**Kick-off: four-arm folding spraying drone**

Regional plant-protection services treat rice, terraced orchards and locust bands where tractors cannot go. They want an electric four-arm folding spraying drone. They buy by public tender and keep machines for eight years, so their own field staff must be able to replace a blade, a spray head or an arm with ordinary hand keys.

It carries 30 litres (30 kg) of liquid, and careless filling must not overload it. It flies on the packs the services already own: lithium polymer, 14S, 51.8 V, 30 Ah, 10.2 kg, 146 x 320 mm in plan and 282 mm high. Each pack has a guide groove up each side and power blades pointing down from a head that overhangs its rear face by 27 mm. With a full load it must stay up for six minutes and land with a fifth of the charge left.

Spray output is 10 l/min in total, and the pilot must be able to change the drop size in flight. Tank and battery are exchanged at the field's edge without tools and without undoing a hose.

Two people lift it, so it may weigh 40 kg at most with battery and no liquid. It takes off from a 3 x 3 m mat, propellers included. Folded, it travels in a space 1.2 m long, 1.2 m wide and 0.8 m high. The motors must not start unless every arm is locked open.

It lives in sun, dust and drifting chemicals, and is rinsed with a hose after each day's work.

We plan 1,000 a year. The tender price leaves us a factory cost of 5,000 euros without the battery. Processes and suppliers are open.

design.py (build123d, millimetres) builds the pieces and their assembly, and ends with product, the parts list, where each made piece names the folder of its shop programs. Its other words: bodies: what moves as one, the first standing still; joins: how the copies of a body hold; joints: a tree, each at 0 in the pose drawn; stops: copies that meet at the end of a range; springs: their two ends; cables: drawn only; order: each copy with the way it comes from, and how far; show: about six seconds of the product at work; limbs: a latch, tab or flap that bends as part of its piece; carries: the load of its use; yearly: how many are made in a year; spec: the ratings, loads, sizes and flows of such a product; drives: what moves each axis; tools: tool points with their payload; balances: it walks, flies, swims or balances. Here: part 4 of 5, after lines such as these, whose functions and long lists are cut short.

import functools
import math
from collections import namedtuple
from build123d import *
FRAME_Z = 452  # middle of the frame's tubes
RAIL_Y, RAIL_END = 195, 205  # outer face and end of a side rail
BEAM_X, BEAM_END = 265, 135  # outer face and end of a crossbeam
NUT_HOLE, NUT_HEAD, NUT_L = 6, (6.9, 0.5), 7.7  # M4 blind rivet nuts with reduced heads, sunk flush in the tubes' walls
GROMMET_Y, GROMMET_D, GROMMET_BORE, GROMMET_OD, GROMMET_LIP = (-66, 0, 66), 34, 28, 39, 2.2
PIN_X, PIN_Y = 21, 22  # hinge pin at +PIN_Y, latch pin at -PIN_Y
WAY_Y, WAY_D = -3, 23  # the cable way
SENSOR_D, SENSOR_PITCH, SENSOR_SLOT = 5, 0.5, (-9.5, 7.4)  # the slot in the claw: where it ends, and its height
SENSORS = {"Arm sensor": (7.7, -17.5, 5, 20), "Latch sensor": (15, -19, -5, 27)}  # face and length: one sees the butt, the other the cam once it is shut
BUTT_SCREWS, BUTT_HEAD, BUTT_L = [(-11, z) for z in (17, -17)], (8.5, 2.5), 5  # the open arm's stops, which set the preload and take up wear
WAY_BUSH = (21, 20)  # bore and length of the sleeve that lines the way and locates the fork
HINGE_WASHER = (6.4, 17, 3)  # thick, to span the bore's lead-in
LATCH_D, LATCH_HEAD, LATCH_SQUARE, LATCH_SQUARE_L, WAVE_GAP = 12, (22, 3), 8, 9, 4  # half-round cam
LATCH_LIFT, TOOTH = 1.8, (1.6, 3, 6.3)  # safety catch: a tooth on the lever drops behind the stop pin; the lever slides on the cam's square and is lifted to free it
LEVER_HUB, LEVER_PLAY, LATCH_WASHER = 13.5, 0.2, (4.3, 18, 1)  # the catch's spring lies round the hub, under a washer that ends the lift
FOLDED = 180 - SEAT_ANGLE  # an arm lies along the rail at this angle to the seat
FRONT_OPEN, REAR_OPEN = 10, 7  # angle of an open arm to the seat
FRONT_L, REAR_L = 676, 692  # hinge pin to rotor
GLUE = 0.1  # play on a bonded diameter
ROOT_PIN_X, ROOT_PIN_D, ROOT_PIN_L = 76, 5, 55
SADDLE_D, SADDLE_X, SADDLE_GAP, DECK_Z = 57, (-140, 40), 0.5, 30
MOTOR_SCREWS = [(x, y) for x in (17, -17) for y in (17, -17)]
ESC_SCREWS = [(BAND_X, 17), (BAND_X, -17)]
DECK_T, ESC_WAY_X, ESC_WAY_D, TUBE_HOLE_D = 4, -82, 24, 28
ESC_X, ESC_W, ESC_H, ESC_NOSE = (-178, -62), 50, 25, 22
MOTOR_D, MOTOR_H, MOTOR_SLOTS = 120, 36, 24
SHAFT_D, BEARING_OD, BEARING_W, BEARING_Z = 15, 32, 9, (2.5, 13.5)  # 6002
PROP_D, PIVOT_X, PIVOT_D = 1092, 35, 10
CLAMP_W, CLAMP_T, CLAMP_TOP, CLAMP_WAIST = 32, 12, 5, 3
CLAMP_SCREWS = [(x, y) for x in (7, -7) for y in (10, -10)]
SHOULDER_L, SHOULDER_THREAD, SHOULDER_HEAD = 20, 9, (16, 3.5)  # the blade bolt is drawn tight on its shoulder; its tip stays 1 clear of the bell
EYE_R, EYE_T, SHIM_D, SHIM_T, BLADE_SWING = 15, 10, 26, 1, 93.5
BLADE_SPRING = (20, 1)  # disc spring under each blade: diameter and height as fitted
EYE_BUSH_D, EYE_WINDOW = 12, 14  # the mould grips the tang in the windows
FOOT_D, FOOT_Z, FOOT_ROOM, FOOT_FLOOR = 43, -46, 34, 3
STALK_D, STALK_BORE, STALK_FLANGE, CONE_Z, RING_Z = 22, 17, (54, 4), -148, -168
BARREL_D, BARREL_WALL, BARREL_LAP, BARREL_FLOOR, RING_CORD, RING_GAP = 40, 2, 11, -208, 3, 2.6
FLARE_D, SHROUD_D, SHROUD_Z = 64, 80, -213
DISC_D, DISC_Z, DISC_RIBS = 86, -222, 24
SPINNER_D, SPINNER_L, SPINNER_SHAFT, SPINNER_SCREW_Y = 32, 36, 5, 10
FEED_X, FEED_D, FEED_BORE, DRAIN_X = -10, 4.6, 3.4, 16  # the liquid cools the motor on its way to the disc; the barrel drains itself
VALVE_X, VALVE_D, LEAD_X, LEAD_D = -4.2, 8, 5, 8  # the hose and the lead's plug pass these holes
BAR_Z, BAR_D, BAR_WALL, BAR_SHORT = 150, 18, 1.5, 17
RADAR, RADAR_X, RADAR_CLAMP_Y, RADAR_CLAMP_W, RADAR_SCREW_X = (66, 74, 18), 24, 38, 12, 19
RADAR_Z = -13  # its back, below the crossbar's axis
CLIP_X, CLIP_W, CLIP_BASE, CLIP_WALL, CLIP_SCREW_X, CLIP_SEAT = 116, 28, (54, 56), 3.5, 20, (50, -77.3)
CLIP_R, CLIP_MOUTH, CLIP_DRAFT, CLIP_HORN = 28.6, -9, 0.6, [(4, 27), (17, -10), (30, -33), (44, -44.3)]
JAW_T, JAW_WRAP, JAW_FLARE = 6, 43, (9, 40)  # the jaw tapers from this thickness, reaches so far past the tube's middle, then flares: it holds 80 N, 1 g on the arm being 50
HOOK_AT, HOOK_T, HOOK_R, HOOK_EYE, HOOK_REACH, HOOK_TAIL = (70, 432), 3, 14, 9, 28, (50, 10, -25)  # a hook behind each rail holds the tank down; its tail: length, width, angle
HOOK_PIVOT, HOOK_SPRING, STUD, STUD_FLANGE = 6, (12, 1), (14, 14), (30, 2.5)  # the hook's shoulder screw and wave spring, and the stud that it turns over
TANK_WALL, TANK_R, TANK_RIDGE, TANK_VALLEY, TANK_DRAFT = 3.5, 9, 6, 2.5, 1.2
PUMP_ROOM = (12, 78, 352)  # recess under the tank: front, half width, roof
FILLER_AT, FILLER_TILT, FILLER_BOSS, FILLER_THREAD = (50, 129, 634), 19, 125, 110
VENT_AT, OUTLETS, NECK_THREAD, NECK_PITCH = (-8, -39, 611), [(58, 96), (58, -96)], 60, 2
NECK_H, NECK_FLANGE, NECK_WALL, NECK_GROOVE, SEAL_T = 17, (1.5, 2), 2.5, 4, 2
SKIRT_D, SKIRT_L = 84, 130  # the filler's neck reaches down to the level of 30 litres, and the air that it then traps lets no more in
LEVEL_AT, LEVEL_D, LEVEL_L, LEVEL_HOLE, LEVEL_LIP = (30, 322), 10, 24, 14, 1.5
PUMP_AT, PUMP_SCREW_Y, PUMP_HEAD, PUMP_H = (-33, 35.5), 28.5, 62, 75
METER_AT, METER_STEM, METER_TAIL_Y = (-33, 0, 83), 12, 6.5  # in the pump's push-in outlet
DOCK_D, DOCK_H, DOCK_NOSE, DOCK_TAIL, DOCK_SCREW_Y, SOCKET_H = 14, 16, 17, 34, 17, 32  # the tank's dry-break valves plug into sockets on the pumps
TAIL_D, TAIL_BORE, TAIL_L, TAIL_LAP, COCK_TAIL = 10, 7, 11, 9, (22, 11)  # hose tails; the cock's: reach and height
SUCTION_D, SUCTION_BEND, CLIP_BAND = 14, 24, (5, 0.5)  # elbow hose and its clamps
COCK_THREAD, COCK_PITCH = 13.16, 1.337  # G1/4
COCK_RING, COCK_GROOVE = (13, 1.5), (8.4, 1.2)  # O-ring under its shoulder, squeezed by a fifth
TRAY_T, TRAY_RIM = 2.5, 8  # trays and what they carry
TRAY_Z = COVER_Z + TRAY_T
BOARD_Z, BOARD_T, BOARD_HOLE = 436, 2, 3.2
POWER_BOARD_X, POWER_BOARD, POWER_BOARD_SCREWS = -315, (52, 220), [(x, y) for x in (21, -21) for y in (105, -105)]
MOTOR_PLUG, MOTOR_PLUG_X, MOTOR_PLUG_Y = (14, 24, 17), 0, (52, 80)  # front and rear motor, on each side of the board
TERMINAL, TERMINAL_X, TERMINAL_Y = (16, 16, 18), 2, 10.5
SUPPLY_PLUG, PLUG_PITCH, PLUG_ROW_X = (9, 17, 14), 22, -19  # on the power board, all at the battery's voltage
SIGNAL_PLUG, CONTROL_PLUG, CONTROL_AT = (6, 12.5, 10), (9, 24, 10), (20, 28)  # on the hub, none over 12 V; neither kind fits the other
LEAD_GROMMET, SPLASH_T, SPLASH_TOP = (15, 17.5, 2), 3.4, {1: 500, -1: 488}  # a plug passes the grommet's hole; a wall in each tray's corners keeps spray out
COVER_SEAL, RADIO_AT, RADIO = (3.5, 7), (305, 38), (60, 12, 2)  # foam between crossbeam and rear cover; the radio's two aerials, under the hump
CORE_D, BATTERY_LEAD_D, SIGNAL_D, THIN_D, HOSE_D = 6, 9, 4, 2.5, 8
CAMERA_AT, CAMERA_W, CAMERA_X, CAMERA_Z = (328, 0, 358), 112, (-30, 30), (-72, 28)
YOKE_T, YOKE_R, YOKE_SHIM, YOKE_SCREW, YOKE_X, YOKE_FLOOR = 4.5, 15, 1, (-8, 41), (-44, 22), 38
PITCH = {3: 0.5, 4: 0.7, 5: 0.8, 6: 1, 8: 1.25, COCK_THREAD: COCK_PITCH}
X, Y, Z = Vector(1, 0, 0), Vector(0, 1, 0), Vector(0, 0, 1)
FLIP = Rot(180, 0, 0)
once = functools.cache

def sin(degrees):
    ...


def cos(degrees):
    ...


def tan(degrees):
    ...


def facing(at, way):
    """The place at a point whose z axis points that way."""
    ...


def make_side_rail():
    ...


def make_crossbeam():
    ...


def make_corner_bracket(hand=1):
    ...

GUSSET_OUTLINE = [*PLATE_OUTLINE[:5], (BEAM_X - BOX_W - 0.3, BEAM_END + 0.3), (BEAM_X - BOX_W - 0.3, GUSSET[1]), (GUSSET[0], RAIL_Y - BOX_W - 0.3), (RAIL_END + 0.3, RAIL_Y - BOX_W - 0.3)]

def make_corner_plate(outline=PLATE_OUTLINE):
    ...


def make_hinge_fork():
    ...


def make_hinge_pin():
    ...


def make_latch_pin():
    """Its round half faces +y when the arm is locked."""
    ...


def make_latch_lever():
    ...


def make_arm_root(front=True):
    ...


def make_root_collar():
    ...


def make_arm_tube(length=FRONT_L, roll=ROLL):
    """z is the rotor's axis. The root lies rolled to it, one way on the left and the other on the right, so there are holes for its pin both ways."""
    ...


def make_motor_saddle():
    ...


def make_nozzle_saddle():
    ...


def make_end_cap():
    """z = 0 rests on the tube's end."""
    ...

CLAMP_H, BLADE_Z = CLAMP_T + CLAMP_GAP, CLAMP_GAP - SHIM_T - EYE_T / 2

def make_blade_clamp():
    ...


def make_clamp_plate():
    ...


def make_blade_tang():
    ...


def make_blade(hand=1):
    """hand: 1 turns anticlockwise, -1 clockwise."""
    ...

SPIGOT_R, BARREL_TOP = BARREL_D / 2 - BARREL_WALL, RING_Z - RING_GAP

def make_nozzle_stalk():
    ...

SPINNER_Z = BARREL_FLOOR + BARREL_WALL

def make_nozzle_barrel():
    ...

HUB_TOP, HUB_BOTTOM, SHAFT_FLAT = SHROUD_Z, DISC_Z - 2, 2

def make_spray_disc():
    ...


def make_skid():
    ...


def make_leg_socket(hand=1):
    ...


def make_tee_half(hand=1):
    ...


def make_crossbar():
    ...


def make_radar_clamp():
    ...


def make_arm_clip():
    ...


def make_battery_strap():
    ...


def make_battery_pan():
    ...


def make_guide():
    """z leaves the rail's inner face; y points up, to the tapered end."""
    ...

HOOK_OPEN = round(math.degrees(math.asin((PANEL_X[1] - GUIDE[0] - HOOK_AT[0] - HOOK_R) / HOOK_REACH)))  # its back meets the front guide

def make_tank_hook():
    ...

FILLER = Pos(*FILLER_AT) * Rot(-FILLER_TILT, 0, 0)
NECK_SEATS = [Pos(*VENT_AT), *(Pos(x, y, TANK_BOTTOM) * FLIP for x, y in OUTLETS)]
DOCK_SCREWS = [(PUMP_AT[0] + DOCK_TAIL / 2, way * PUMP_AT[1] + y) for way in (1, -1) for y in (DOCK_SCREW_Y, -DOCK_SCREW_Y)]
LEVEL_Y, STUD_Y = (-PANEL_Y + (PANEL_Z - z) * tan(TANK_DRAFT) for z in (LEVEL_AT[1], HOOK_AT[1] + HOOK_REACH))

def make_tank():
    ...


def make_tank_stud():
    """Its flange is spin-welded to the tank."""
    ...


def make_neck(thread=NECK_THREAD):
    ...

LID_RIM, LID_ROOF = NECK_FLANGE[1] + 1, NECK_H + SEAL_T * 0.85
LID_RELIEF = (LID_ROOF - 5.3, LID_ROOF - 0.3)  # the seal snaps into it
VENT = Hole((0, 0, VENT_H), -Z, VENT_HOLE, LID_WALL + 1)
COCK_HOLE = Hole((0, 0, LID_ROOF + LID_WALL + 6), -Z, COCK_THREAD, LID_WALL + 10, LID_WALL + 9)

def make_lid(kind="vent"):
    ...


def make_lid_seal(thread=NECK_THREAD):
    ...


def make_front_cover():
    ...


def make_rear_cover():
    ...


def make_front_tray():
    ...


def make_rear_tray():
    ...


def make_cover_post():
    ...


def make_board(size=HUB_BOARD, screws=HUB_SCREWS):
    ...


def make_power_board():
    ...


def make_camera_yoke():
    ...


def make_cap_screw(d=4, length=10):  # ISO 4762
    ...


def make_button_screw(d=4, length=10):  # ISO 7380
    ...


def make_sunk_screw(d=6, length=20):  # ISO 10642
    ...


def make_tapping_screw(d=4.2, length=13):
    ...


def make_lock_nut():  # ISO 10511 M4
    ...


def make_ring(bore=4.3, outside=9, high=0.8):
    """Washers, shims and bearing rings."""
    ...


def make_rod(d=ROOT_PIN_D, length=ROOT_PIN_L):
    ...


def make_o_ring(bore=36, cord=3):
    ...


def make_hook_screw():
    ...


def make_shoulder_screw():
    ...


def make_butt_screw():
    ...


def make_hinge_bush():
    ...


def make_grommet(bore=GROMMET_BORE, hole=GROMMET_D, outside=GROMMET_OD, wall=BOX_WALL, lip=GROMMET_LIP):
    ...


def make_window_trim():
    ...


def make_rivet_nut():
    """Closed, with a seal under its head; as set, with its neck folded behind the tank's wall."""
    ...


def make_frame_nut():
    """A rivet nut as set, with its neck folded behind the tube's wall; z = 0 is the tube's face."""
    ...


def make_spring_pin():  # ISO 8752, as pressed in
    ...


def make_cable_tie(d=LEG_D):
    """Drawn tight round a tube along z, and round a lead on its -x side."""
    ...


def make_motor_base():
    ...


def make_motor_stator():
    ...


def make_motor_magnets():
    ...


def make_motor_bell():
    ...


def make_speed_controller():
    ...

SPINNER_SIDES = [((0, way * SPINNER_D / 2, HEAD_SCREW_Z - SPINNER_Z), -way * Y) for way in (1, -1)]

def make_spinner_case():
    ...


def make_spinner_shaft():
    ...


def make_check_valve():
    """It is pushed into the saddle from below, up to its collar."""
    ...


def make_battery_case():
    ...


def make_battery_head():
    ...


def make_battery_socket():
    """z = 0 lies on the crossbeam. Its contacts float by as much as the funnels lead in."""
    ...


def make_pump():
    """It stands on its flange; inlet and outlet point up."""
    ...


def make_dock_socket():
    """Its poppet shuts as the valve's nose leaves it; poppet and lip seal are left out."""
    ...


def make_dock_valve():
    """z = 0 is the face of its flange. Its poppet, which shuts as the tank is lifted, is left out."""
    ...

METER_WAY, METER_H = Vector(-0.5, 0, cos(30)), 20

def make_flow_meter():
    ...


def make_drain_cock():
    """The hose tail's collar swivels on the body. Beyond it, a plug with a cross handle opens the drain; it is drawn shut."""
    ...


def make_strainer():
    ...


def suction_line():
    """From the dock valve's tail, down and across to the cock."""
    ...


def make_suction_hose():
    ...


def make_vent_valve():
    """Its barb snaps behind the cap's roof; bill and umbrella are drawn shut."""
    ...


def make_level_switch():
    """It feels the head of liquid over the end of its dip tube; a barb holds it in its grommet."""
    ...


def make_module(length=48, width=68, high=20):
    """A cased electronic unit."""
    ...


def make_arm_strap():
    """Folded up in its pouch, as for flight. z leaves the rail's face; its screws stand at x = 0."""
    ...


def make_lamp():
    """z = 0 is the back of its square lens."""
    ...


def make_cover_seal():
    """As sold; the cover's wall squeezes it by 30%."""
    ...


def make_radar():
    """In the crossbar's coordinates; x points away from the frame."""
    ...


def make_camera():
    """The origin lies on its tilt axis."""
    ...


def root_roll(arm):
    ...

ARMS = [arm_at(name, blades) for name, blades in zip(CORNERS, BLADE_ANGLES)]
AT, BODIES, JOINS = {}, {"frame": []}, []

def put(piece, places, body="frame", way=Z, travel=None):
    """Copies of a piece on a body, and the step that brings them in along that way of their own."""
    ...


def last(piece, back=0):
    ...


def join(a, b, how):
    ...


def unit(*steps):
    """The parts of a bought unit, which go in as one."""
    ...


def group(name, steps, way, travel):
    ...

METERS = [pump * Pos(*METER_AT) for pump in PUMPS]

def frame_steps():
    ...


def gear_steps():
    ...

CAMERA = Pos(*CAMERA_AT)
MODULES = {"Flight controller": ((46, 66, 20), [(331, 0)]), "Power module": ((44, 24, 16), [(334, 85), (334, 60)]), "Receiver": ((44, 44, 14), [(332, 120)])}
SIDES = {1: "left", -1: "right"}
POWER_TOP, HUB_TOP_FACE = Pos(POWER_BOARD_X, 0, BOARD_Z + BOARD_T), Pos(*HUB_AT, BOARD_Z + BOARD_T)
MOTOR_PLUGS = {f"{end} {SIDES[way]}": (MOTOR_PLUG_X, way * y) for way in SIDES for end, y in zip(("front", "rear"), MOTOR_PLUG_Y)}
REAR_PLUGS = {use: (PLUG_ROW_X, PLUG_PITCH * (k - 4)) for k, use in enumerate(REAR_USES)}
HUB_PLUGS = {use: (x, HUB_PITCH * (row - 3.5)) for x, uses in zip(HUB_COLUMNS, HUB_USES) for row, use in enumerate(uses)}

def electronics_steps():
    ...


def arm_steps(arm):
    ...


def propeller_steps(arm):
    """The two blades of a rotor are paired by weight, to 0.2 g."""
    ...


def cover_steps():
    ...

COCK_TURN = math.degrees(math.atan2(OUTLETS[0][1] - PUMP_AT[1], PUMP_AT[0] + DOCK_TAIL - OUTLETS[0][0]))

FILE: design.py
COCKS = [seat * Pos(COCK_HOLE.at) * Rot(0, 0, way * COCK_TURN) for seat, way in zip(NECK_SEATS[1:], (1, -1))]
LEVEL = facing((LEVEL_AT[0], LEVEL_Y, LEVEL_AT[1]), (0, -cos(TANK_DRAFT), -sin(TANK_DRAFT)))
STUDS = [facing((HOOK_AT[0], -way * STUD_Y, HOOK_AT[1] + HOOK_REACH), (0, way * cos(TANK_DRAFT), -sin(TANK_DRAFT))) for way in (1, -1)]


def tank_steps():
    steps = put("Tank", [Pos()]) + put("Filler neck", [FILLER], travel=SKIRT_L + 10) + put("Neck", NECK_SEATS) + put("Tank stud", STUDS)
    for copy in ("Filler neck-1", "Neck-1", "Neck-2", "Neck-3", "Tank stud-1", "Tank stud-2"):
        join(copy, "Tank", "weld")  # spin-welded
    steps += put("Strainer", NECK_SEATS[1:], travel=40) + put("Lid seal", [seat * Pos(0, 0, NECK_H) for seat in NECK_SEATS]) + put("Filler seal", [FILLER * Pos(0, 0, NECK_H)])
    steps += put("Vent cap", NECK_SEATS[:1]) + put("Outlet cap", NECK_SEATS[1:]) + put("Filler cap", [FILLER], "filler cap")
    steps += put("Vent valve", [NECK_SEATS[0] * Pos(VENT.at)]) + put("Cock ring", [cock * Pos(0, 0, COCK_GROOVE[1] / 2) for cock in COCKS]) + put("Drain cock", COCKS)
    join("Vent valve", "Vent cap", "snap")
    steps += put("Level seal", [LEVEL]) + put("Level switch", [LEVEL * Pos(0, 0, LEVEL_LIP)], travel=60) + put("Rivet nut", [Pos(*p, PUMP_ROOM[2]) * FLIP for p in DOCK_SCREWS])
    join("Level seal", "Tank", "snap")
    join("Level switch", "Level seal", "press")
    for back in range(len(DOCK_SCREWS)):
        join(last("Rivet nut", back), "Tank", "stake")
    docks = [Pos(PUMP_AT[0], way * PUMP_AT[1], PUMP_ROOM[2] - 1) for way in SIDES]
    steps += put("Dock valve", docks, way=-Z) + put("Dock screw", [Pos(*p, PUMP_ROOM[2] - 4) * FLIP for p in DOCK_SCREWS], travel=40)
    for k, (dock, way) in enumerate(zip(docks, SIDES), 1):
        hose = dock * Pos(DOCK_TAIL, 0, TAIL_LAP - DOCK_H - TAIL_L) * Rot(0, 0, way * (180 - COCK_TURN))
        ends = [hose * Pos(0, 0, -2) * FLIP, hose * facing(Vector(suction_line()[-1]) - X * 2, -X)]
        # The hose is flexed onto both tails, with its clamps already on it
        steps += [{"put": step["put"], "in_place": "threaded"} for step in put("Suction hose", [hose]) + put("Hose clamp", ends)]
        for clamp, tail in ((2 * k - 1, f"Dock valve-{k}"), (2 * k, f"Drain cock-{k}")):
            join(f"Hose clamp-{clamp}", "Suction hose", "crimp")
            join("Suction hose", tail, "press")
    battery = unit(put("Battery case", [Pos()], travel=300), put("Battery head", [Pos()]))
    for piece, on in (("Tank", "Side rail-1"), ("Tank", "Side rail-2"), ("Battery case", "Battery pan")):
        join(piece, on, "rests")
    join("Battery head", "Battery case", "glue")  # the pack comes sealed
    # The tank's shoulder overhangs the battery and keeps it down. To change that, two hooks are opened, the level switch is unplugged and the tank, full or empty, is lifted off its docks.
    build, lower = group("tank", steps, Z, 400)
    return [*battery, build, {**lower, "aside": {f"Tank hook-{k}": [HOOK_REACH * sin(HOOK_OPEN), 0, 0] for k in (1, 2)}}]  # the hooks swing aside


@once
def order():
    steps = frame_steps() + gear_steps() + electronics_steps()
    for arm in ARMS:
        steps += arm_steps(arm)
    steps += cover_steps() + tank_steps()
    for arm in ARMS:
        steps += propeller_steps(arm)
    return steps


ORDER = order()


def copies(piece, solid):
    return [place * solid for place in AT[piece]]


if __name__ == "__main__":
    assembly = Compound(children=[
        *copies("Side rail", make_side_rail()),  # Side rail
        *copies("Crossbeam", make_crossbeam()),  # Crossbeam
        *copies("Corner bracket left", make_corner_bracket(1)),  # Corner bracket left
        *copies("Corner bracket right", make_corner_bracket(-1)),  # Corner bracket right
        *copies("Corner plate", make_corner_plate()),  # Corner plate
        *copies("Gusset plate", make_corner_plate(GUSSET_OUTLINE)),  # Gusset plate
        *copies("Hinge fork", make_hinge_fork()),  # Hinge fork
        *copies("Hinge pin", make_hinge_pin()),  # Hinge pin
        *copies("Latch pin", make_latch_pin()),  # Latch pin
        *copies("Front lever", make_latch_lever()),  # Front lever
        *copies("Rear lever", make_latch_lever()),  # Rear lever
        *copies("Front root", make_arm_root(True)),  # Front root
        *copies("Rear root", make_arm_root(False)),  # Rear root
        *copies("Root collar", make_root_collar()),  # Root collar
        *copies("Motor saddle", make_motor_saddle()),  # Motor saddle
        *copies("Nozzle saddle", make_nozzle_saddle()),  # Nozzle saddle
        *copies("End cap", make_end_cap()),  # End cap
        *copies("Blade clamp", make_blade_clamp()),  # Blade clamp
        *copies("Clamp plate", make_clamp_plate()),  # Clamp plate
        *copies("Blade tang", make_blade_tang()),  # Blade tang
        *copies("Blade CCW", make_blade(1)),  # Blade CCW
        *copies("Blade CW", make_blade(-1)),  # Blade CW
        *copies("Nozzle stalk", make_nozzle_stalk()),  # Nozzle stalk
        *copies("Nozzle barrel", make_nozzle_barrel()),  # Nozzle barrel
        *copies("Spray disc", make_spray_disc()),  # Spray disc
        *copies("Skid", make_skid()),  # Skid
        *copies("Leg socket A", make_leg_socket(1)),  # Leg socket A
        *copies("Leg socket B", make_leg_socket(-1)),  # Leg socket B
        *copies("Crossbar", make_crossbar()),  # Crossbar
        *copies("Tee half A", make_tee_half(1)),  # Tee half A
        *copies("Tee half B", make_tee_half(-1)),  # Tee half B
        *copies("Radar clamp", make_radar_clamp()),  # Radar clamp
        *copies("Arm clip", make_arm_clip()),  # Arm clip
        *copies("Battery strap", make_battery_strap()),  # Battery strap
        *copies("Battery pan", make_battery_pan()),  # Battery pan
        *copies("Battery guide", make_guide()),  # Battery guide
        *copies("Tank guide", make_guide()),  # Tank guide
        *copies("Tank hook", make_tank_hook()),  # Tank hook
        *copies("Tank", make_tank()),  # Tank
        *copies("Tank stud", make_tank_stud()),  # Tank stud
        *copies("Filler neck", make_neck(FILLER_THREAD)),  # Filler neck
        *copies("Neck", make_neck()),  # Neck
        *copies("Filler cap", make_lid("filler")),  # Filler cap
        *copies("Vent cap", make_lid("vent")),  # Vent cap
        *copies("Outlet cap", make_lid("outlet")),  # Outlet cap
        *copies("Filler seal", make_lid_seal(FILLER_THREAD)),  # Filler seal
        *copies("Lid seal", make_lid_seal()),  # Lid seal
        *copies("Front cover", make_front_cover()),  # Front cover
        *copies("Rear cover", make_rear_cover()),  # Rear cover
        *copies("Front tray", make_front_tray()),  # Front tray
        *copies("Rear tray", make_rear_tray()),  # Rear tray
        *copies("Cover post", make_cover_post()),  # Cover post
        *copies("Camera yoke", make_camera_yoke()),  # Camera yoke
        *copies("Power board", make_power_board()),  # Power board
        *copies("Hub board", make_board()),  # Hub board
        *copies("Front tube", make_arm_tube(FRONT_L, root_roll(ARMS[0]))),  # Front tube
        *copies("Rear tube", make_arm_tube(REAR_L, root_roll(ARMS[2]))),  # Rear tube
        *copies("Motor base", make_motor_base()),  # Motor base
        *copies("Motor stator", make_motor_stator()),  # Motor stator
        *copies("Motor bell", make_motor_bell()),  # Motor bell
        *copies("Motor magnets", make_motor_magnets()),  # Motor magnets
        *copies("Motor bearing outer", make_ring(SHAFT_D + 5.5, BEARING_OD, BEARING_W)),  # Motor bearing outer
        *copies("Motor bearing inner", make_ring(SHAFT_D, SHAFT_D + 5.4, BEARING_W)),  # Motor bearing inner
        *copies("Speed controller", make_speed_controller()),  # Speed controller
        *copies("Spinner case", make_spinner_case()),  # Spinner case
        *copies("Spinner shaft", make_spinner_shaft()),  # Spinner shaft
        *copies("Check valve", make_check_valve()),  # Check valve
        *copies("Barrel ring", make_o_ring(2 * SPIGOT_R, RING_CORD)),  # Barrel ring
        *copies("Shroud ring", make_o_ring(FLARE_D - 1, 2)),  # Shroud ring
        *copies("Battery case", make_battery_case()),  # Battery case
        *copies("Battery head", make_battery_head()),  # Battery head
        *copies("Battery socket", make_battery_socket()),  # Battery socket
        *copies("Battery terminal", make_module(*TERMINAL)),  # Battery terminal
        *copies("Signal plug", make_module(*SIGNAL_PLUG)),  # Signal plug
        *copies("Controller plug", make_module(*CONTROL_PLUG)),  # Controller plug
        *copies("Supply plug", make_module(*SUPPLY_PLUG)),  # Supply plug
        *copies("Motor plug", make_module(*MOTOR_PLUG)),  # Motor plug
        *copies("Pump", make_pump()),  # Pump
        *copies("Dock socket", make_dock_socket()),  # Dock socket
        *copies("Dock valve", make_dock_valve()),  # Dock valve
        *copies("Flow meter", make_flow_meter()),  # Flow meter
        *copies("Drain cock", make_drain_cock()),  # Drain cock
        *copies("Suction hose", make_suction_hose()),  # Suction hose
        *copies("Cock ring", make_o_ring(*COCK_RING)),  # Cock ring
        *copies("Vent valve", make_vent_valve()),  # Vent valve
        *copies("Hose clamp", make_ring(SUCTION_D - 0.6, SUCTION_D - 0.6 + 2 * CLIP_BAND[1], CLIP_BAND[0])),  # Hose clamp
        *copies("Strainer", make_strainer()),  # Strainer
        *copies("Level switch", make_level_switch()),  # Level switch
        *copies("Flight controller", make_module(*MODULES["Flight controller"][0])),  # Flight controller
        *copies("Power module", make_module(*MODULES["Power module"][0])),  # Power module
        *copies("Receiver", make_module(*MODULES["Receiver"][0])),  # Receiver
        *copies("Aerial", make_rod(22, 12)),  # Aerial
        *copies("Radio aerial", make_module(*RADIO)),  # Radio aerial
        *copies("Radar", make_radar()),  # Radar
        *copies("Camera", make_camera()),  # Camera
        *copies("Lamp", make_lamp()),  # Lamp
        *copies("Arm strap", make_arm_strap()),  # Arm strap
        *copies("Arm sensor", make_rod(SENSOR_D, SENSORS["Arm sensor"][-1])),  # Arm sensor
        *copies("Latch sensor", make_rod(SENSOR_D, SENSORS["Latch sensor"][-1])),  # Latch sensor
        *copies("Hinge bush", make_hinge_bush()),  # Hinge bush
        *copies("Way bush", make_ring(WAY_BUSH[0], WAY_D - GLUE, WAY_BUSH[1])),  # Way bush
        *copies("Grommet", make_grommet()),  # Grommet
        *copies("Radar grommet", make_grommet(THIN_D + 0.1, *LEAD_GROMMET[:2], TRAY_T, LEAD_GROMMET[2])),  # Radar grommet
        *copies("Camera grommet", make_grommet(2.4 * THIN_D, *LEAD_GROMMET[:2], TRAY_T, LEAD_GROMMET[2])),  # Camera grommet
        *copies("Cover seal", make_cover_seal()),  # Cover seal
        *copies("Window trim", make_window_trim()),  # Window trim
        *copies("Level seal", make_grommet(LEVEL_D, LEVEL_HOLE, LEVEL_HOLE + 2, TANK_WALL, LEVEL_LIP)),  # Level seal
        *copies("Rivet nut", make_rivet_nut()),  # Rivet nut
        *copies("Root pin", make_rod()),  # Root pin
        *copies("Blade bolt", make_shoulder_screw()),  # Blade bolt
        *copies("Blade washer", make_ring(PIVOT_D + 0.2, SHIM_D, SHIM_T)),  # Blade washer

        *copies("Blade bush", make_ring(PIVOT_D, EYE_BUSH_D, EYE_T - 0.4)),  # Blade bush
        *copies("Blade spring", make_ring(PIVOT_D + 0.2, *BLADE_SPRING)),  # Blade spring
        *copies("Latch spring", make_ring(LEVER_HUB + 0.5, LATCH_WASHER[1], WAVE_GAP)),  # Latch spring
        *copies("Hook spring", make_ring(HOOK_PIVOT + 0.3, *HOOK_SPRING)),  # Hook spring
        *copies("Stop dowel", make_spring_pin()),  # Stop dowel
        *copies("Frame nut", make_frame_nut()),  # Frame nut
        *copies("Leg tie", make_cable_tie()),  # Leg tie
        *copies("Bar tie", make_cable_tie(BAR_D)),  # Bar tie
        *copies("Hinge washer", make_ring(*HINGE_WASHER)),  # Hinge washer
        *copies("Latch washer", make_ring(*LATCH_WASHER)),  # Latch washer
        *copies("Camera washer", make_ring(5.3, 10, YOKE_SHIM)),  # Camera washer
        *copies("Lock nut", make_lock_nut()),  # Lock nut
        *copies("Frame screw", make_button_screw(6, 10)),  # Frame screw
        *copies("Plate screw", make_button_screw(5, 10)),  # Plate screw
        *copies("Fork screw", make_sunk_screw(6, 20)),  # Fork screw
        *copies("Butt screw", make_butt_screw()),  # Butt screw
        *copies("Hook screw", make_hook_screw()),  # Hook screw
        *copies("Hinge screw", make_button_screw(6, 12)),  # Hinge screw
        *copies("Latch screw", make_button_screw(4, 10)),  # Latch screw
        *copies("Socket screw", make_cap_screw(5, 12)),  # Socket screw
        *copies("Leg bolt", make_button_screw(4, 40)),  # Leg bolt
        *copies("Tee screw", make_button_screw(4, 16)),  # Tee screw
        *copies("Radar screw", make_button_screw(4, 16)),  # Radar screw
        *copies("Pan screw", make_button_screw(4, 12)),  # Pan screw
        *copies("Post screw", make_button_screw(4, 10)),  # Post screw
        *copies("Camera screw", make_button_screw(5, 12)),  # Camera screw
        *copies("Motor screw", make_cap_screw(4, 10)),  # Motor screw
        *copies("Saddle screw", make_cap_screw(4, 20)),  # Saddle screw
        *copies("Key screw", make_button_screw(4, 10)),  # Key screw
        *copies("Clamp screw", make_cap_screw(4, 20)),  # Clamp screw
        *copies("Stalk screw", make_cap_screw(3, 16)),  # Stalk screw
        *copies("Spinner screw", make_button_screw(3, 6)),  # Spinner screw
        *copies("Head screw", make_button_screw(3, 8)),  # Head screw
        *copies("Dock screw", make_cap_screw(4, 12)),  # Dock screw
        *copies("Tube screw", make_button_screw(4, 12)),  # Tube screw
        *copies("Yoke screw", make_tapping_screw(4.2, 13)),  # Yoke screw
        *copies("Cover screw", make_tapping_screw(2.9, 13)),  # Cover screw
        *copies("Board screw", make_tapping_screw(2.9, 9.5)),  # Board screw
    ])

# ======== The product

ALLOY, STRONG_ALLOY, SHEET = "aluminium 6061-T6", "aluminium 7075-T6", "aluminium 5052-H32"
STAINLESS = "stainless steel 420"  # bar as sold, quenched and tempered to 600 MPa yield
DIE_CAST, CHILL_CAST = "aluminium A380", "aluminium A356"  # the roots come from the foundry as T6
NYLON = "PA6-GF30"
BLACK = "blackened stainless steel"
MOTOR = "brushless outrunner motor 11118, 95 KV, 14S, 3.1 kW continuous, 7.35 kW peak, IPX6"
SPINNER = "sealed brushless nozzle motor 32 x 36, cooled by its feed, with driver and socket, 44 to 60 V 400 W, 15000 rpm"
BATTERY = "lithium polymer battery 14S 51.8 V 30 Ah, with protection board, thermistor, fuse and switch"


def made(folder, material, finish, **more):
    return {"folder": folder, "material": material, "finish": finish, **more}


def standard(name, **more):
    return {"bought": name, **more}


def bought(name, material, finish, grams, **more):
    return {"bought": name, "material": material, "finish": finish, "grams": grams, **more}


def tapped(d, places, along, male=False):
    return [{"male": male, "d": d, "pitch": PITCH[d], "from": list(p), "to": list(Vector(p) + along)} for p in places]


def proximity_switch(piece, sees):
    length = SENSORS[piece][-1]
    thread = {"male": True, "d": SENSOR_D, "pitch": SENSOR_PITCH, "from": [0, 0, 0], "to": [0, 0, length]}
    return bought(f"inductive proximity switch M5 x 0.5 x {length}, 12 V, PNP normally open, {sees}, IP67, with plug", "stainless steel", "stainless steel", length / 5, threads=[thread])


def neck_thread(d, male):
    ends = (NECK_FLANGE[1] + NECK_GROOVE, NECK_H) if male else (LID_RIM, LID_RELIEF[0])
    return [{"male": male, "d": d, "pitch": NECK_PITCH, "from": [0, 0, ends[0]], "to": [0, 0, ends[1]]}]


PIECES = {
    "Side rail": made("side_rail", ALLOY, "black anodised"),
    "Crossbeam": made("crossbeam", ALLOY, "black anodised"),
    "Corner bracket left": made("corner_bracket_left", ALLOY, "black anodised"),
    "Corner bracket right": made("corner_bracket_right", ALLOY, "black anodised"),
    "Corner plate": made("corner_plate", SHEET, "black anodised"),
    "Gusset plate": made("gusset_plate", SHEET, "black anodised"),
    "Hinge fork": made("hinge_fork", ALLOY, "black anodised"),
    "Hinge pin": made("hinge_pin", STAINLESS, "stainless steel"),
    "Latch pin": made("latch_pin", STAINLESS, "stainless steel"),
    "Front lever": made("latch_lever", NYLON, "black plastic"),
    "Rear lever": made("latch_lever", NYLON, "#d9821c plastic"),
    "Front root": made("front_root", CHILL_CAST, "#2c2c30 paint"),
    "Rear root": made("rear_root", CHILL_CAST, "black paint"),
    "Root collar": made("root_collar", ALLOY, "grey anodised"),
    "Motor saddle": made("motor_saddle", DIE_CAST, "black paint"),
    "Nozzle saddle": made("nozzle_saddle", DIE_CAST, "black paint"),
    "End cap": made("end_cap", NYLON, "black plastic"),
    "Blade clamp": made("blade_clamp", STRONG_ALLOY, "black anodised"),
    "Clamp plate": made("clamp_plate", STRONG_ALLOY, "black anodised"),
    "Blade tang": made("blade_tang", STRONG_ALLOY, "black anodised"),
    "Blade CCW": made("blade_ccw", NYLON, "#2b2b2b plastic"),
    "Blade CW": made("blade_cw", NYLON, "#2b2b2b plastic"),
    "Nozzle stalk": made("nozzle_stalk", NYLON, "black plastic"),
    "Nozzle barrel": made("nozzle_barrel", NYLON, "black plastic"),
    "Spray disc": made("spray_disc", "acetal (POM)", "black plastic"),
    "Skid": made("skid", ALLOY, "black paint"),
    "Leg socket A": made("leg_socket_a", NYLON, "black plastic"),
    "Leg socket B": made("leg_socket_b", NYLON, "black plastic"),
    "Crossbar": made("crossbar", ALLOY, "black anodised"),
    "Tee half A": made("tee_half_a", NYLON, "black plastic"),
    "Tee half B": made("tee_half_b", NYLON, "black plastic"),
    "Radar clamp": made("radar_clamp", "PA6", "black plastic"),
    "Arm clip": made("arm_clip", NYLON, "black plastic"),
    "Battery strap": made("battery_strap", SHEET, "black anodised"),
    "Battery pan": made("battery_pan", NYLON, "black plastic"),
    "Battery guide": made("battery_guide", "PA6", "black plastic"),
    "Tank guide": made("battery_guide", "PA6", "black plastic"),
    "Tank hook": made("tank_hook", ALLOY, "black anodised"),
    "Tank": made("tank", "HDPE", "#ecebe8 plastic"),
    "Tank stud": made("tank_stud", "HDPE", "#ecebe8 plastic"),
    "Filler neck": made("filler_neck", "HDPE", "#ecebe8 plastic", threads=neck_thread(FILLER_THREAD, True)),
    "Neck": made("neck", "HDPE", "#ecebe8 plastic", threads=neck_thread(NECK_THREAD, True)),
    "Filler cap": made("filler_cap", "PP", "black plastic", threads=neck_thread(FILLER_THREAD, False)),
    "Vent cap": made("vent_cap", "PP", "black plastic", threads=neck_thread(NECK_THREAD, False)),
    "Outlet cap": made("outlet_cap", "PP", "black plastic", threads=neck_thread(NECK_THREAD, False)),
    "Filler seal": made("filler_seal", "rubber FKM", "black rubber"),
    "Lid seal": made("lid_seal", "rubber FKM", "black rubber"),
    "Front cover": made("front_cover", "ASA", "#e07d1c plastic"),
    "Rear cover": made("rear_cover", "ASA", "#e07d1c plastic"),
    "Front tray": made("front_tray", NYLON, "black plastic"),
    "Rear tray": made("rear_tray", "PA6-GF30 V0", "black plastic"),
    "Cover post": made("cover_post", ALLOY, "black anodised"),
    "Camera yoke": made("camera_yoke", NYLON, "black plastic"),
    "Power board": made("power_board", "FR4", "green"),
    "Hub board": made("hub_board", "FR4", "green"),
    "Front tube": bought("carbon fibre tube 50 x 46 x 706, drilled", "carbon fibre", "#232323 plastic", 325),
    "Rear tube": bought("carbon fibre tube 50 x 46 x 722, drilled", "carbon fibre", "#232323 plastic", 333),
    "Motor base": bought(MOTOR, "aluminium 7075", "black anodised", 150, threads=tapped(4, [(*p, 0) for p in MOTOR_SCREWS], 9 * Z)),
    "Motor stator": bought(MOTOR, "copper on silicon steel", "#3a2a20 paint", 660),
    "Motor bell": bought(MOTOR, "aluminium and steel", "black anodised", 270, threads=tapped(4, [(*p, MOTOR_H) for p in CLAMP_SCREWS], -11 * Z)),
    "Motor magnets": bought(MOTOR, "NdFeB", "nickel", 96),
    "Motor bearing outer": bought(MOTOR, "bearing steel", "hardened steel", 20),
    "Motor bearing inner": bought(MOTOR, "bearing steel", "hardened steel", 10),
    "Speed controller": bought("brushless speed controller, field-oriented, 14S, 100 A continuous, 150 A peak, isolated PWM input, potted, with sealed bullet and signal sockets", "aluminium", "black anodised", 260, threads=tapped(4, [(*p, DECK_Z) for p in ESC_SCREWS], 8 * Z)),
    "Spinner case": bought(SPINNER, "aluminium and stainless steel", "stainless steel", 127,
                           threads=tapped(3, [(0, y, 0) for y in (SPINNER_SCREW_Y, -SPINNER_SCREW_Y)], 6 * Z) + [t for at, along in SPINNER_SIDES for t in tapped(3, [at], 6 * along)]),
    "Spinner shaft": bought(SPINNER, "stainless steel", "stainless steel", 9, threads=tapped(4, [(0, 0, HUB_BOTTOM - SPINNER_Z + 1)], -7 * Z, True)),
    "Check valve": bought("anti-drip check valve 0.3 bar, barbs for hoses 8 and 6, FKM seat", "stainless steel 316", "stainless steel", 9),
    "Barrel ring": standard("ORING 36x3", material="silicone", finish="#e0a81c rubber"),
    "Shroud ring": standard("ORING 63x2", material="silicone", finish="#e0a81c rubber"),
    "Battery case": bought(BATTERY, "lithium polymer cells in PC-ABS", "#7c7d7f plastic", 9600),
    "Battery head": bought(BATTERY, "PC-ABS", "black plastic", 600),
    "Battery socket": bought("blade battery socket 300 A continuous, 600 A peak, keyed, floating contacts, with leads", "PA66 and copper", "black plastic", 110),
    "Battery terminal": bought("sealed insulated board terminal for 25 mm2 cable, 250 A continuous, 600 A peak", "PA66 and copper", "red plastic", 18),
    "Signal plug": bought("sealed keyed four-pole plug and board socket, 2.5 pitch, 3 A a pole, IP67", "PA66 and brass", "white plastic", 1.5),
    "Controller plug": bought("sealed keyed sixteen-pole plug and board socket, two rows, 2.5 pitch, 3 A a pole, IP67", "PA66 and brass", "white plastic", 4),
    "Supply plug": bought("sealed keyed four-pole plug and board socket, 3.5 pitch, 13 A a pole, IP67", "PA66 and brass", "yellow plastic", 4),
    "Motor plug": bought("sealed keyed two-pole power plug and board socket, 70 A continuous, 150 A peak, IP67", "PA66 and brass", "orange plastic", 22),
    "Pump": bought("self-priming brushless impeller pump 44 to 60 V 30 W, 8 l/min, 1.2 bar, IP67, with driver, sealed plug and push-in outlet", "PPS and aluminium", "black plastic", 290),
    "Dock socket": bought("dry-break dock socket 14, self-closing, 30 N to plug home, floating, FKM lip seal, push-in for a 10 mm stem", "PP", "black plastic", 12),
    "Dock valve": bought("dry-break dock valve 14, self-closing, flanged, FKM seat, with 10 mm hose tail", "PP", "black plastic", 18),
    "Flow meter": bought("turbine flow meter 0.5 to 8 l/min, two barbs for 8 mm hose", "acetal", "black plastic", 25),
    "Drain cock": bought("drain cock G1/4, with a 10 mm hose tail on a swivel collar", "stainless steel 316", "stainless steel", 55, threads=tapped(COCK_THREAD, [(0, 0, 0)], -8 * Z, True)),
    "Suction hose": bought("elbow hose 10 x 14, 90 degrees", "rubber FKM", "black rubber", 36, tube=SUCTION_D),
    "Cock ring": standard("ORING 13x1.5", material="rubber FKM", finish="black rubber"),
    "Vent valve": bought("snap-in duckbill and umbrella combination valve for a 7 mm hole, opens at 2 mbar inward and 10 mbar outward", "rubber FKM", "black rubber", 0.5),
    "Hose clamp": bought("ear clamp 14", "stainless steel 316", "stainless steel", 1, flexible=True),
    "Strainer": bought("cup strainer 45, 50 mesh", "stainless steel 316", "stainless steel", 9),
    "Level switch": bought("liquid level switch, pressure type, side entry, with dip tube and sealed plug", "PP", "black plastic", 12),
    "Flight controller": bought("agricultural flight controller with inertial sensors, compass and barometer, geofence and limits for speed, height and tilt, isolated spray bus port, 12 V 5 W, IP67", "aluminium", "grey anodised", 90),
    "Power module": bought("potted power module 12 to 80 V in, 12 V 3 A out, IP67", "aluminium", "black anodised", 32),
    "Receiver": bought("radio link for control and video, with RTK receiver, 12 V 6 W, IP67", "aluminium", "black anodised", 45),
    "Aerial": bought("GNSS helix antenna 22", "PC", "black plastic", 12),
    "Radio aerial": bought("self-adhesive 2.4 GHz antenna 60 x 12", "PC", "black plastic", 3),
    "Radar": bought("millimetre-wave radar 12 V 2 W, CAN, IP67", "PC", "black plastic", 110, threads=tapped(4, [(RADAR_SCREW_X, y, RADAR_Z) for y in (RADAR_CLAMP_Y, -RADAR_CLAMP_Y)], -8.5 * Z)),
    "Camera": bought("pilot's camera 12 V 4 W, with coaxial video output, IP67", "PC and glass", "black plastic", 320, threads=[t for way in (1, -1) for t in tapped(5, [(0, way * CAMERA_W / 2, 0)], -9 * way * Y)]),
    "Lamp": bought("LED spot for a 10 mm hole, 12 V 1 W, IP67", "PC", "clear", 3),
    "Arm strap": bought("polyester strap 20 x 1200 with side-release buckle, on a nylon base with a pouch that the buckle shuts", "polyester and nylon", "black plastic", 50),
    "Arm sensor": proximity_switch("Arm sensor", "1 mm on any metal"),
    "Latch sensor": proximity_switch("Latch sensor", "1.5 mm on steel only"),
    "Hinge bush": bought("flanged plain bush 10 x 12 x 12, flange 18, stainless backed, PTFE lined", "stainless steel", "stainless steel", 4),
    "Way bush": bought("nylon cable sleeve 21 x 23 x 20", "PA66", "black plastic", 1.5),
    "Grommet": bought("rubber grommet for a 34 mm hole, 34 x 28, 2 mm panel", "rubber", "black rubber", 4.6, flexible=True),
    "Radar grommet": bought("split sealing grommet for a 15 mm hole and a 2.5 mm lead", "rubber EPDM", "black rubber", 1.5, flexible=True),
    "Camera grommet": bought("split sealing grommet for a 15 mm hole and three 2.5 mm leads", "rubber EPDM", "black rubber", 1.3, flexible=True),
    "Cover seal": bought("self-adhesive closed-cell EPDM foam strip 3.5 x 7 x 270", "foam", "black rubber", 1),
    "Window trim": bought("oval rubber grommet for a 70 x 36 window, 2 mm panel", "rubber", "black rubber", 2, flexible=True),
    "Level seal": bought("tank grommet for a 14 mm hole, bore 10", "rubber FKM", "black rubber", 1.5, flexible=True),
    "Rivet nut": bought("closed-end rivet nut M4, knurled, with FKM seal under the head, as set", "stainless steel 316", "stainless steel", 2, set=True, threads=tapped(4, [(0, 0, 0)], -12 * Z)),
    "Root pin": bought("coiled spring pin 5 x 55, ISO 8750", "stainless spring steel", "stainless steel", 6),
    "Blade bolt": bought("low-head shoulder screw 10 x 20, M8 x 9, 12.9, black zinc flake, with locking patch", "alloy steel 12.9", "blackened steel", 19, threads=tapped(8, [(0, 0, 0)], -SHOULDER_THREAD * Z, True)),
    "Blade washer": bought("PTFE friction washer 10.2 x 26 x 1", "PTFE", "dark grey plastic", 1),
    "Blade bush": bought("plain bush 10 x 12 x 9.6, wrapped bronze CuSn8", "phosphor bronze", "bronze", 2.9),
    "Blade spring": bought("disc spring DIN 2093 B, 20 x 10.2 x 0.8, 1.35 free, 700 N at 0.94", "stainless spring steel", "stainless steel", 1.5),
    "Latch spring": bought("crest-to-crest wave spring 14 x 18, 8.5 free, 1.5 solid, 25 N at 4", "stainless spring steel", "stainless steel", 0.9),
    "Hook spring": bought("crest-to-crest wave spring 6.3 x 12, two turns, 1.8 free, 60 N at 1.0", "stainless spring steel", "stainless steel", 0.3),
    "Stop dowel": bought("stainless slotted spring pin 3 x 10, A2, to ISO 8752", "stainless spring steel", "stainless steel", 0.33),
    "Frame nut": bought("blind rivet nut M4, reduced head, stainless, as set", "stainless steel", "stainless steel", 1.1, set=True, threads=tapped(4, [(0, 0, -NUT_HEAD[1] - NUT_L)], 4.5 * Z)),
    "Leg tie": bought("cable tie 2.5 x 160, nylon, 80 N", "PA66", "black plastic", 0.45, flexible=True),
    "Bar tie": bought("cable tie 2.5 x 100, nylon, 80 N", "PA66", "black plastic", 0.3, flexible=True),
    "Hinge washer": bought("thick washer M6, DIN 7349", "stainless steel", "stainless steel", 4.6),
    "Latch washer": bought("large washer 4.3 x 18 x 1", "stainless steel", "stainless steel", 1.9),
    "Camera washer": standard("NYLON M5", finish="black plastic"),
    "Lock nut": standard("ISO10511 M4", finish=BLACK),
    "Frame screw": standard("ISO7380 M6x10", finish=BLACK),
    "Plate screw": standard("ISO7380 M5x10", finish=BLACK),
    "Fork screw": standard("ISO10642 M6x20", finish=BLACK),
    "Butt screw": bought("low-head stop screw M5 x 5, head 8.5 x 2.5, with locking patch", "stainless steel 420", "stainless steel", 1.7, threads=tapped(5, [(0, 0, 0)], -BUTT_L * Z, True)),
    "Hook screw": bought("shoulder screw 6 x 4, M4 x 9, with locking patch", "stainless steel", "stainless steel", 3.7, threads=tapped(4, [(0, 0, 0)], -9 * Z, True)),
    "Hinge screw": standard("ISO7380 M6x12", finish="stainless steel"),
    "Latch screw": standard("ISO7380 M4x10", finish=BLACK),
    "Socket screw": standard("ISO4762 M5x12", finish=BLACK),
    "Leg bolt": standard("ISO7380 M4x40", finish=BLACK),
    "Tee screw": standard("ISO7380 M4x16", finish=BLACK),
    "Radar screw": standard("ISO7380 M4x16", finish=BLACK),
    "Pan screw": standard("ISO7380 M4x12", finish=BLACK),
    "Post screw": standard("ISO7380 M4x10", finish=BLACK),
    "Camera screw": standard("ISO7380 M5x12", finish="stainless steel"),
    "Motor screw": standard("ISO4762 M4x10", finish=BLACK),
    "Saddle screw": standard("ISO4762 M4x20", finish=BLACK),
    "Key screw": standard("ISO7380 M4x10", finish="stainless steel"),
    "Clamp screw": standard("ISO4762 M4x20", finish=BLACK),
    "Stalk screw": standard("ISO4762 M3x16", finish=BLACK),
    "Spinner screw": standard("ISO7380 M3x6", finish=BLACK),
    "Head screw": standard("ISO7380 M3x8", finish=BLACK),
    "Dock screw": standard("ISO4762 M4x12", finish=BLACK),
    "Tube screw": standard("ISO7380 M4x12", finish=BLACK),
    "Yoke screw": standard("TAPPING 4.2x13", finish=BLACK),
    "Cover screw": standard("TAPPING 2.9x13", finish=BLACK),
    "Board screw": standard("TAPPING 2.9x9.5", finish=BLACK),
}
JOINTS, STOPS, DRIVES, LIMBS, SPRINGS = [], [], [], [], []
JAW_ROOT, JAW_BEND = (CLIP_SEAT[0] - CLIP_R - JAW_T / 2, CLIP_SEAT[1] - 3), 7.2  # the clip's lower jaw springs aside by these degrees as the tube passes, at 0.9% of strain


def hinge(name, on, moves, place, **more):
    JOINTS.append({"name": name, "type": "hinge", "on": on, "moves": moves, "at": list(place.position), "axis": list(Plane(place).z_dir), **more})


def stops(joint, limits, *pairs):
    STOPS.extend({"joint": joint, "at": at, "between": list(pair)} for at, pair in zip(limits, (pairs * 2)[:2]))


def on_body(body, piece):
    return next(copy for copy in BODIES[body] if copy.startswith(piece))


def rotor_turn(arm, angle):
    return round((angle - (arm.tip.inverse() * arm.rotor).orientation.Z + 180) % 360 - 180)


def lifted(arm):
    """The lever, lifted until its tooth clears the stop pin."""
    return {f"{arm.name} catch": LATCH_LIFT}


def stowed(arm):
    """Latch open, both blades swung to the side that the arm trails as it folds."""
    side = -arm.x * arm.y * 90
    return {f"{arm.name} latch": 180, f"{arm.name} rotor": rotor_turn(arm, 0), f"{arm.name} blade A": side, f"{arm.name} blade B": -side}


def jaws(angle, arms=ARMS[2:]):
    return {f"{SIDES[arm.y]} clip": angle for arm in arms}


def fold_of(arm):
    return FOLDED - (FRONT_OPEN if arm.x > 0 else REAR_OPEN)


for k, arm in enumerate(ARMS, 1):
    name, fork, end = arm.name, f"Hinge fork-{k}", "Front" if arm.x > 0 else "Rear"
    root = on_body(f"{name} arm", f"{end} root")
    behind = ARMS[k + 1] if arm.x > 0 else None  # the rear arm on that side folds first
    after = {**stowed(behind), f"{behind.name} fold": fold_of(behind), **stowed(arm)} if behind else {**stowed(arm), **jaws(JAW_BEND, [arm])}
    # Open, each arm is latched. Folded, a front arm has passed the top of its swing and lies on its stop, and a rear one is caught in its clip.
    lever, dowel, spring = on_body(f"{name} lever", f"{end} lever"), f"Stop dowel-{k}", AT["Latch spring"][k - 1]
    hinge(f"{name} latch", "frame", f"{name} cam", arm.fork * Pos(PIN_X, -PIN_Y) * FLIP, range=[0, 180], after=lifted(arm), holds_by=[lever, dowel])
    stops(f"{name} latch", (0, 180), (lever, dowel))
    hinge(f"{name} catch", f"{name} cam", f"{name} lever", spring, type="slide", range=[0, LATCH_LIFT])
    stops(f"{name} catch", (0, LATCH_LIFT), (lever, fork), (lever, f"Latch washer-{k}"))
    SPRINGS.append({"copy": f"Latch spring-{k}", "from": [f"{name} lever", list(spring.position)], "to": [f"{name} cam", list((spring * Pos(0, 0, WAVE_GAP)).position)]})
    hinge(f"{name} fold", "frame", f"{name} arm", arm.fork * Pos(PIN_X, PIN_Y), range=[0, fold_of(arm)], after=after, holds_by=[f"Latch pin-{k}", root])
    stops(f"{name} fold", (0, fold_of(arm)), (root, f"Butt screw-{2 * k}"), (root, fork))
    hinge(f"{name} rotor", f"{name} arm", f"{name} rotor", arm.rotor)
    hinge(f"{name} disc", f"{name} arm", f"{name} disc", arm.tip * Pos(0, 0, DISC_Z))
    for n, letter in enumerate("AB"):
        blade, pivot = on_body(f"{name} blade {letter}", "Blade C"), arm.rotor * Rot(0, 0, 180 * n) * Pos(PIVOT_X, 0, MOTOR_H + CLAMP_T + BLADE_Z)
        hinge(f"{name} blade {letter}", f"{name} rotor", f"{name} blade {letter}", pivot, range=[-BLADE_SWING, BLADE_SWING], holds_by=[f"Blade washer-{4 * k - 3 + n}", blade])
        stops(f"{name} blade {letter}", (-BLADE_SWING, BLADE_SWING), (blade, f"Blade clamp-{k}"))
    # At 66 kg a front rotor hovers on 169 N at 2,900 rpm and 7.4 N m; at 4,000 rpm it gives 320 N for 14 N m. The motor gives 0.1 N m an ampere.
    DRIVES.append({"joint": f"{name} rotor", "by": [f"Motor stator-{k}", f"Motor magnets-{k}"], "rated": 8.4, "peak": 15, "speed": 4000 * 6})
    # Bringing 2.5 l/min up to the disc's rim at 15,000 rpm takes 0.12 N m, and the pump's full 4 l/min 0.19.
    DRIVES.append({"joint": f"{name} disc", "by": [f"Spinner case-{k}", f"Spinner shaft-{k}"], "rated": 0.2, "peak": 0.26, "speed": 15000 * 6})
for k, (side, clip) in enumerate(zip(SIDES.values(), AT["Arm clip"]), 1):
    LIMBS.append({"name": f"{side} clip", "of": f"Arm clip-{k}", "box": [[JAW_ROOT[0] - 4, JAW_ROOT[1] - 36, -CLIP_W], [JAW_ROOT[0] + 60, JAW_ROOT[1], CLIP_W]],
                  "at": list((clip * Pos(*JAW_ROOT)).position), "axis": list(-Plane(clip).z_dir), "range": [0, JAW_BEND]})
for k, (side, hook) in enumerate(zip(SIDES.values(), AT["Tank hook"]), 1):
    hinge(f"{side} hook", "frame", f"{side} hook", hook * FLIP, range=[0, HOOK_OPEN], holds_by=[f"Hook spring-{k}", f"Tank hook-{k}"])
    stops(f"{side} hook", (0, HOOK_OPEN), (f"Tank hook-{k}", f"Tank stud-{k}"), (f"Tank hook-{k}", f"Tank guide-{2 * k}"))
hinge("camera tilt", "frame", "camera", CAMERA * Rot(-90, 0, 0), range=[0, 90], holds_by=["Camera washer-1", "Camera yoke-1"])
stops("camera tilt", (0, 90), ("Camera-1", "Camera yoke-1"))
JOINTS.append({"name": "filler cap", "type": "screw", "on": "frame", "moves": "filler cap", "at": list(FILLER_AT), "axis": list(Plane(FILLER).z_dir), "pitch": NECK_PITCH, "range": [0, 360 * (NECK_H - LID_RIM + 1) / NECK_PITCH], "comes_out": True})

#   51.8 V (58.8 full), battery with its own switch and fuse -> socket -> power board: 210 A in a loaded hover while spraying, 590 A peak
#     each motor: 44 to 51 A in hover, 140 A peak; two 10 mm2 cores, threaded by their bullet ends, from its plug to the speed controller, three phases from there
#     eight fuses that break 1 kA, one to a lead: four spinners (4.6 A, 10 A fuse), two pumps with flow meters (0.6 A, 2 A fuse), flight feed and payload feed (2 A fuse)
#   12 V 3 A, flight feed -> first power module -> diode: flight controller and radio link, and nothing else
#   12 V 3 A, payload feed -> second power module -> diode: stands in for the first; -> 2 A fuse on the hub: camera, lamp, radars, level switch, arm and latch sensors
#   Each speed controller has its own isolated throttle line from the flight controller. The radars share one CAN line.
#   Spinners and pumps hang on a second, isolated CAN bus at 125 kbit/s. The camera's video goes by coax to the radio link.
#   On each arm, latch sensor and arm sensor lie in series and pull that arm's line high. Until all four are high the motors won't start, so a broken lead stops them too.
#   A radio command stops the motors.
BEND = 3.1  # diameters of radius
COIL_R, COIL_X, COIL_STEPS = 17.5, (130, -185), 12  # two loose turns in each arm give the 50 mm that folding draws out
RED, SLEEVED, HOSE = "red rubber", "black rubber", "black plastic"
BEAM_LANE, RAIL_LANE, GAP_X = 248.4, 178.4, -82.5  # the middle of the room beside the tabs, and between tank and battery
CORE_Y, SIGNAL_Y = 3.15, 2.2  # half of the distance between the two of a pair
CORE_Z, PASSING_Z, SIGNAL_Z, FEED_Z, HOSE_Z = 1, -13, 6.2, 10.6, -6.3
RAIL_LIFT, THIN_Z, THIN_LANES = 3.1, (-9, -19.5), (-1.8, -4.8)  # in the rails the leads clear the hoses; thin ones lie lowest, in grommet and tube
PLUG_TOP = BOARD_Z + BOARD_T + SIGNAL_PLUG[2]
CABLES = []


def cable(d, finish, *corners):
    """A cable along these corners, which it rounds. A corner is a point of the frame, or (body, point)."""
    bodies, points = zip(*((c[0], Vector(c[1])) if isinstance(c, tuple) and isinstance(c[0], str) else ("frame", Vector(c)) for c in corners))
    ways = [(b - a).normalized() for a, b in zip(points, points[1:])]
    through = [(bodies[0], points[0], ways[0])]
    for body, point, a, b in zip(bodies[1:], points[1:], ways, ways[1:]):
        half, radius = a.get_angle(b) / 2, BEND * d
        if half < 15:
            lead = max(radius * tan(half), 1)
            through += [(body, point - a * lead, a), (body, point + b * lead, b)]
        else:
            middle = point + (b - a).normalized() * radius * (1 / cos(half) - 1)
            through += [(body, point - a * radius * tan(half), a), (body, middle, (a + b).normalized()), (body, point + b * radius * tan(half), b)]
    through.append((bodies[-1], points[-1], ways[-1]))
    CABLES.append({"d": d, "finish": finish, "through": [[body, [round(v, 2) for v in point], [round(v, 4) for v in way]] for body, point, way in through]})


def near(arm, x, y, z):
    """A point in this arm's quarter of the frame, with its height from the frame's middle."""
    return Vector(arm.x * x, arm.y * y, FRAME_Z + z)


def in_fork(arm, x, y, z):
    return (arm.fork * Pos(x, y, z * arm.x * arm.y)).position


def in_root(arm, x, y, z):
    return f"{arm.name} arm", (arm.root * Pos(x, y, z * arm.x * arm.y)).position


def in_tip(arm, x, y, z):
    return f"{arm.name} arm", (arm.tip * Pos(x, y * arm.x * arm.y, z)).position


def plug_top(use):
    if use in REAR_PLUGS:
        return (POWER_TOP * Pos(*REAR_PLUGS[use], SUPPLY_PLUG[2])).position
    return (HUB_TOP_FACE * Pos(*HUB_PLUGS.get(use, CONTROL_AT), SIGNAL_PLUG[2])).position


def module_top(name, k=0, x=0, y=0):
    size, places = MODULES[name]
    return Vector(places[k][0] + x, places[k][1] + y, TRAY_Z + size[2])


def rising(start, high):
    """Straight up, to this height over the hub's plugs."""
    return [start, Vector(start.X, start.Y, PLUG_TOP + high)]


def into_beam(arm, start, lane, z, side=0):
    """From a plug through the grommet on this arm's side; one that crosses the front bay passes the cover's post."""
    y, across = GROMMET_Y[2] - lane + side, arm.x > 0 and arm.y * start.Y < 0
    high = (15 + max(z, 0) + side if arm.x > 0 else 12 + max(z, 0)) + (12 - 2 * lane) * across
    return [*rising(start, high), *[near(arm, 326 - 2 * lane, 20, 22 + z - 2 * lane)] * across, near(arm, 284, y, z), near(arm, BEAM_LANE - lane, y, z)]


def out_of_beam(arm, lane, z):
    return [near(arm, BEAM_LANE - lane, BEAM_END + 6, z), in_fork(arm, -27, WAY_Y + lane, z)]


def out_of_rail(arm, lane, z):
    return [near(arm, RAIL_END + 4, RAIL_LANE + lane, z), in_fork(arm, -25, WAY_Y + lane, z)]


def along_arm(arm, lane, z, spread):
    """Through the hinge, to one side of the root's pin, and in a loose coil along the tube."""
    start, phase = COIL_X[0] - (FRONT_L if arm.x > 0 else REAR_L), math.degrees(math.atan2(spread[1], spread[0]))
    turns = [(start + (COIL_X[1] - start) * k / COIL_STEPS, phase + 720 * k / COIL_STEPS) for k in range(COIL_STEPS + 1)]
    return [in_fork(arm, 6, WAY_Y + lane, z), in_root(arm, 24, lane, z), *(in_root(arm, ROOT_PIN_X + x, *spread) for x in (-14, 14)),
            *(in_tip(arm, x, COIL_R * cos(turn), COIL_R * sin(turn)) for x, turn in turns), in_tip(arm, -150, *spread)]


def from_motor_plug(arm, rear, lane, z):
    x, y = POWER_BOARD_X + MOTOR_PLUG_X + MOTOR_PLUG[0] / 2, abs(MOTOR_PLUGS[arm.name][1]) - lane
    return [near(rear, -x, y, min(z, -1)), near(rear, -x - 9, y, min(z, -1)), near(rear, 278, GROMMET_Y[2] - lane, z), near(rear, BEAM_LANE - lane, GROMMET_Y[2] - lane, z)]


def round_corner(arm, lane, z):
    return near(arm, BEAM_LANE - lane, RAIL_LANE - lane, z)


def into_rail(arm, start, lane, z):
    """From a plug, round this arm's corner into the side rail."""
    return [*into_beam(arm, start, lane, z), round_corner(arm, lane, z + RAIL_LIFT)]


def thin_into_rail(arm, run, lane):
    return [*run, near(arm, BEAM_LANE - lane, 100, THIN_Z[1]), round_corner(arm, lane, THIN_Z[1])]


def behind_sensor(arm, piece, back=0):
    face, y, z, length = SENSORS[piece]
    return (arm.fork * Pos(face - length - back, y, z)).position

for arm in ARMS:
    front, rear = ARMS[arm.y < 0], ARMS[2 + (arm.y < 0)]
    for lane, colour in ((CORE_Y, RED), (-CORE_Y, SLEEVED)):
        if arm is rear:
            run = from_motor_plug(arm, rear, lane, CORE_Z) + out_of_beam(arm, lane, CORE_Z)
        else:
            run = [*from_motor_plug(arm, rear, -lane, CORE_Z - 2 * CORE_Y), near(rear, BEAM_LANE + lane, 120, PASSING_Z), round_corner(rear, -lane, PASSING_Z),
                   *(near(arm, x, RAIL_LANE + lane + off, PASSING_Z) for x, off in ((-155, 0), (-130, 1.2), (-10, 1.2))), near(arm, 50, RAIL_LANE + lane, CORE_Z), *out_of_rail(arm, lane, CORE_Z)]
        cable(CORE_D, colour, *run, *along_arm(arm, lane, CORE_Z, (2.2 * lane, CORE_Z)), in_tip(arm, ESC_WAY_X, 1.4 * lane, 0), in_tip(arm, ESC_WAY_X, 1.4 * lane, DECK_Z))
    for y in (-6, 0, 6):
        cable(SIGNAL_D, SLEEVED, in_tip(arm, ESC_X[1], y, DECK_Z + 2.5), in_tip(arm, 3 - MOTOR_D / 2, y, DECK_Z + 2.5))
    throttle, nozzle, sensor = (plug_top(f"{arm.name} {use}") for use in ("throttle", "nozzle", "sensor"))
    if arm is front:
        throttle = into_beam(front, throttle, SIGNAL_Y, SIGNAL_Z) + out_of_beam(arm, SIGNAL_Y, SIGNAL_Z)
        nozzle = [*into_rail(rear, nozzle, SIGNAL_Y, SIGNAL_Z), near(arm, 150, RAIL_LANE - SIGNAL_Y, SIGNAL_Z + RAIL_LIFT), *out_of_rail(arm, -SIGNAL_Y, SIGNAL_Z)]
        sensor = [*into_beam(front, sensor, -4.5, 2, 3.5), near(arm, BEAM_LANE + 4.5, BEAM_END + 6, 0)]
    else:
        throttle = [*into_rail(front, throttle, -SIGNAL_Y, SIGNAL_Z), near(arm, 150, RAIL_LANE + SIGNAL_Y, SIGNAL_Z + RAIL_LIFT), *out_of_rail(arm, SIGNAL_Y, SIGNAL_Z)]
        nozzle = into_beam(rear, nozzle, -SIGNAL_Y, SIGNAL_Z) + out_of_beam(arm, -SIGNAL_Y, SIGNAL_Z)
        sensor = [*thin_into_rail(front, into_beam(front, sensor, THIN_LANES[0], THIN_Z[0]), THIN_LANES[0]), near(arm, RAIL_END, RAIL_LANE - THIN_LANES[0], THIN_Z[1])]
    cable(SIGNAL_D, SLEEVED, *throttle, *along_arm(arm, SIGNAL_Y, SIGNAL_Z, (6, 10)), in_tip(arm, ESC_WAY_X - 7, 0, 11), in_tip(arm, ESC_WAY_X - 7, 0, DECK_Z))
    cable(SIGNAL_D, SLEEVED, *nozzle, *along_arm(arm, -SIGNAL_Y, SIGNAL_Z, (-12, 9)), in_tip(arm, -50, -12, 9), in_tip(arm, LEAD_X, 0, 9), in_tip(arm, LEAD_X, 0, SPINNER_Z + SPINNER_L + 8))
    cable(THIN_D, SLEEVED, *sensor, *(behind_sensor(arm, "Latch sensor", back) for back in (13, 0)))
    cable(1.5, SLEEVED, *(behind_sensor(arm, piece, back) for piece, back in (("Latch sensor", 0), ("Latch sensor", 6), ("Arm sensor", 6), ("Arm sensor", 0))))

    tail = (METERS[arm.y < 0] * Pos(0, -METER_TAIL_Y * arm.x * arm.y, METER_H - 2)).position + METER_WAY * 10
    z, lane = (HOSE_Z, 0.4) if arm is rear else (2, 10)
    run = [tail, tail + METER_WAY * ((GAP_X - tail.X) / METER_WAY.X), (GAP_X, tail.Y, FRAME_Z + z), (GAP_X, arm.y * (RAIL_LANE + lane), FRAME_Z + z)]
    if arm is not rear:
        run += [near(arm, 10, RAIL_LANE + lane, z), near(arm, 70, RAIL_LANE + lane, HOSE_Z), near(arm, 140, RAIL_LANE, HOSE_Z)]
    cable(HOSE_D, HOSE, *run, *out_of_rail(arm, 0, HOSE_Z), *along_arm(arm, 0, HOSE_Z, (8, -9)), in_tip(arm, VALVE_X, 0, -3), in_tip(arm, VALVE_X, 0, FOOT_Z + 15))
    cable(6, HOSE, *(in_tip(arm, x, 0, z) for x, z in ((VALVE_X, FOOT_Z - 20), (VALVE_X, CONE_Z), (FEED_X + 1, SPINNER_Z + SPINNER_L + 8))))
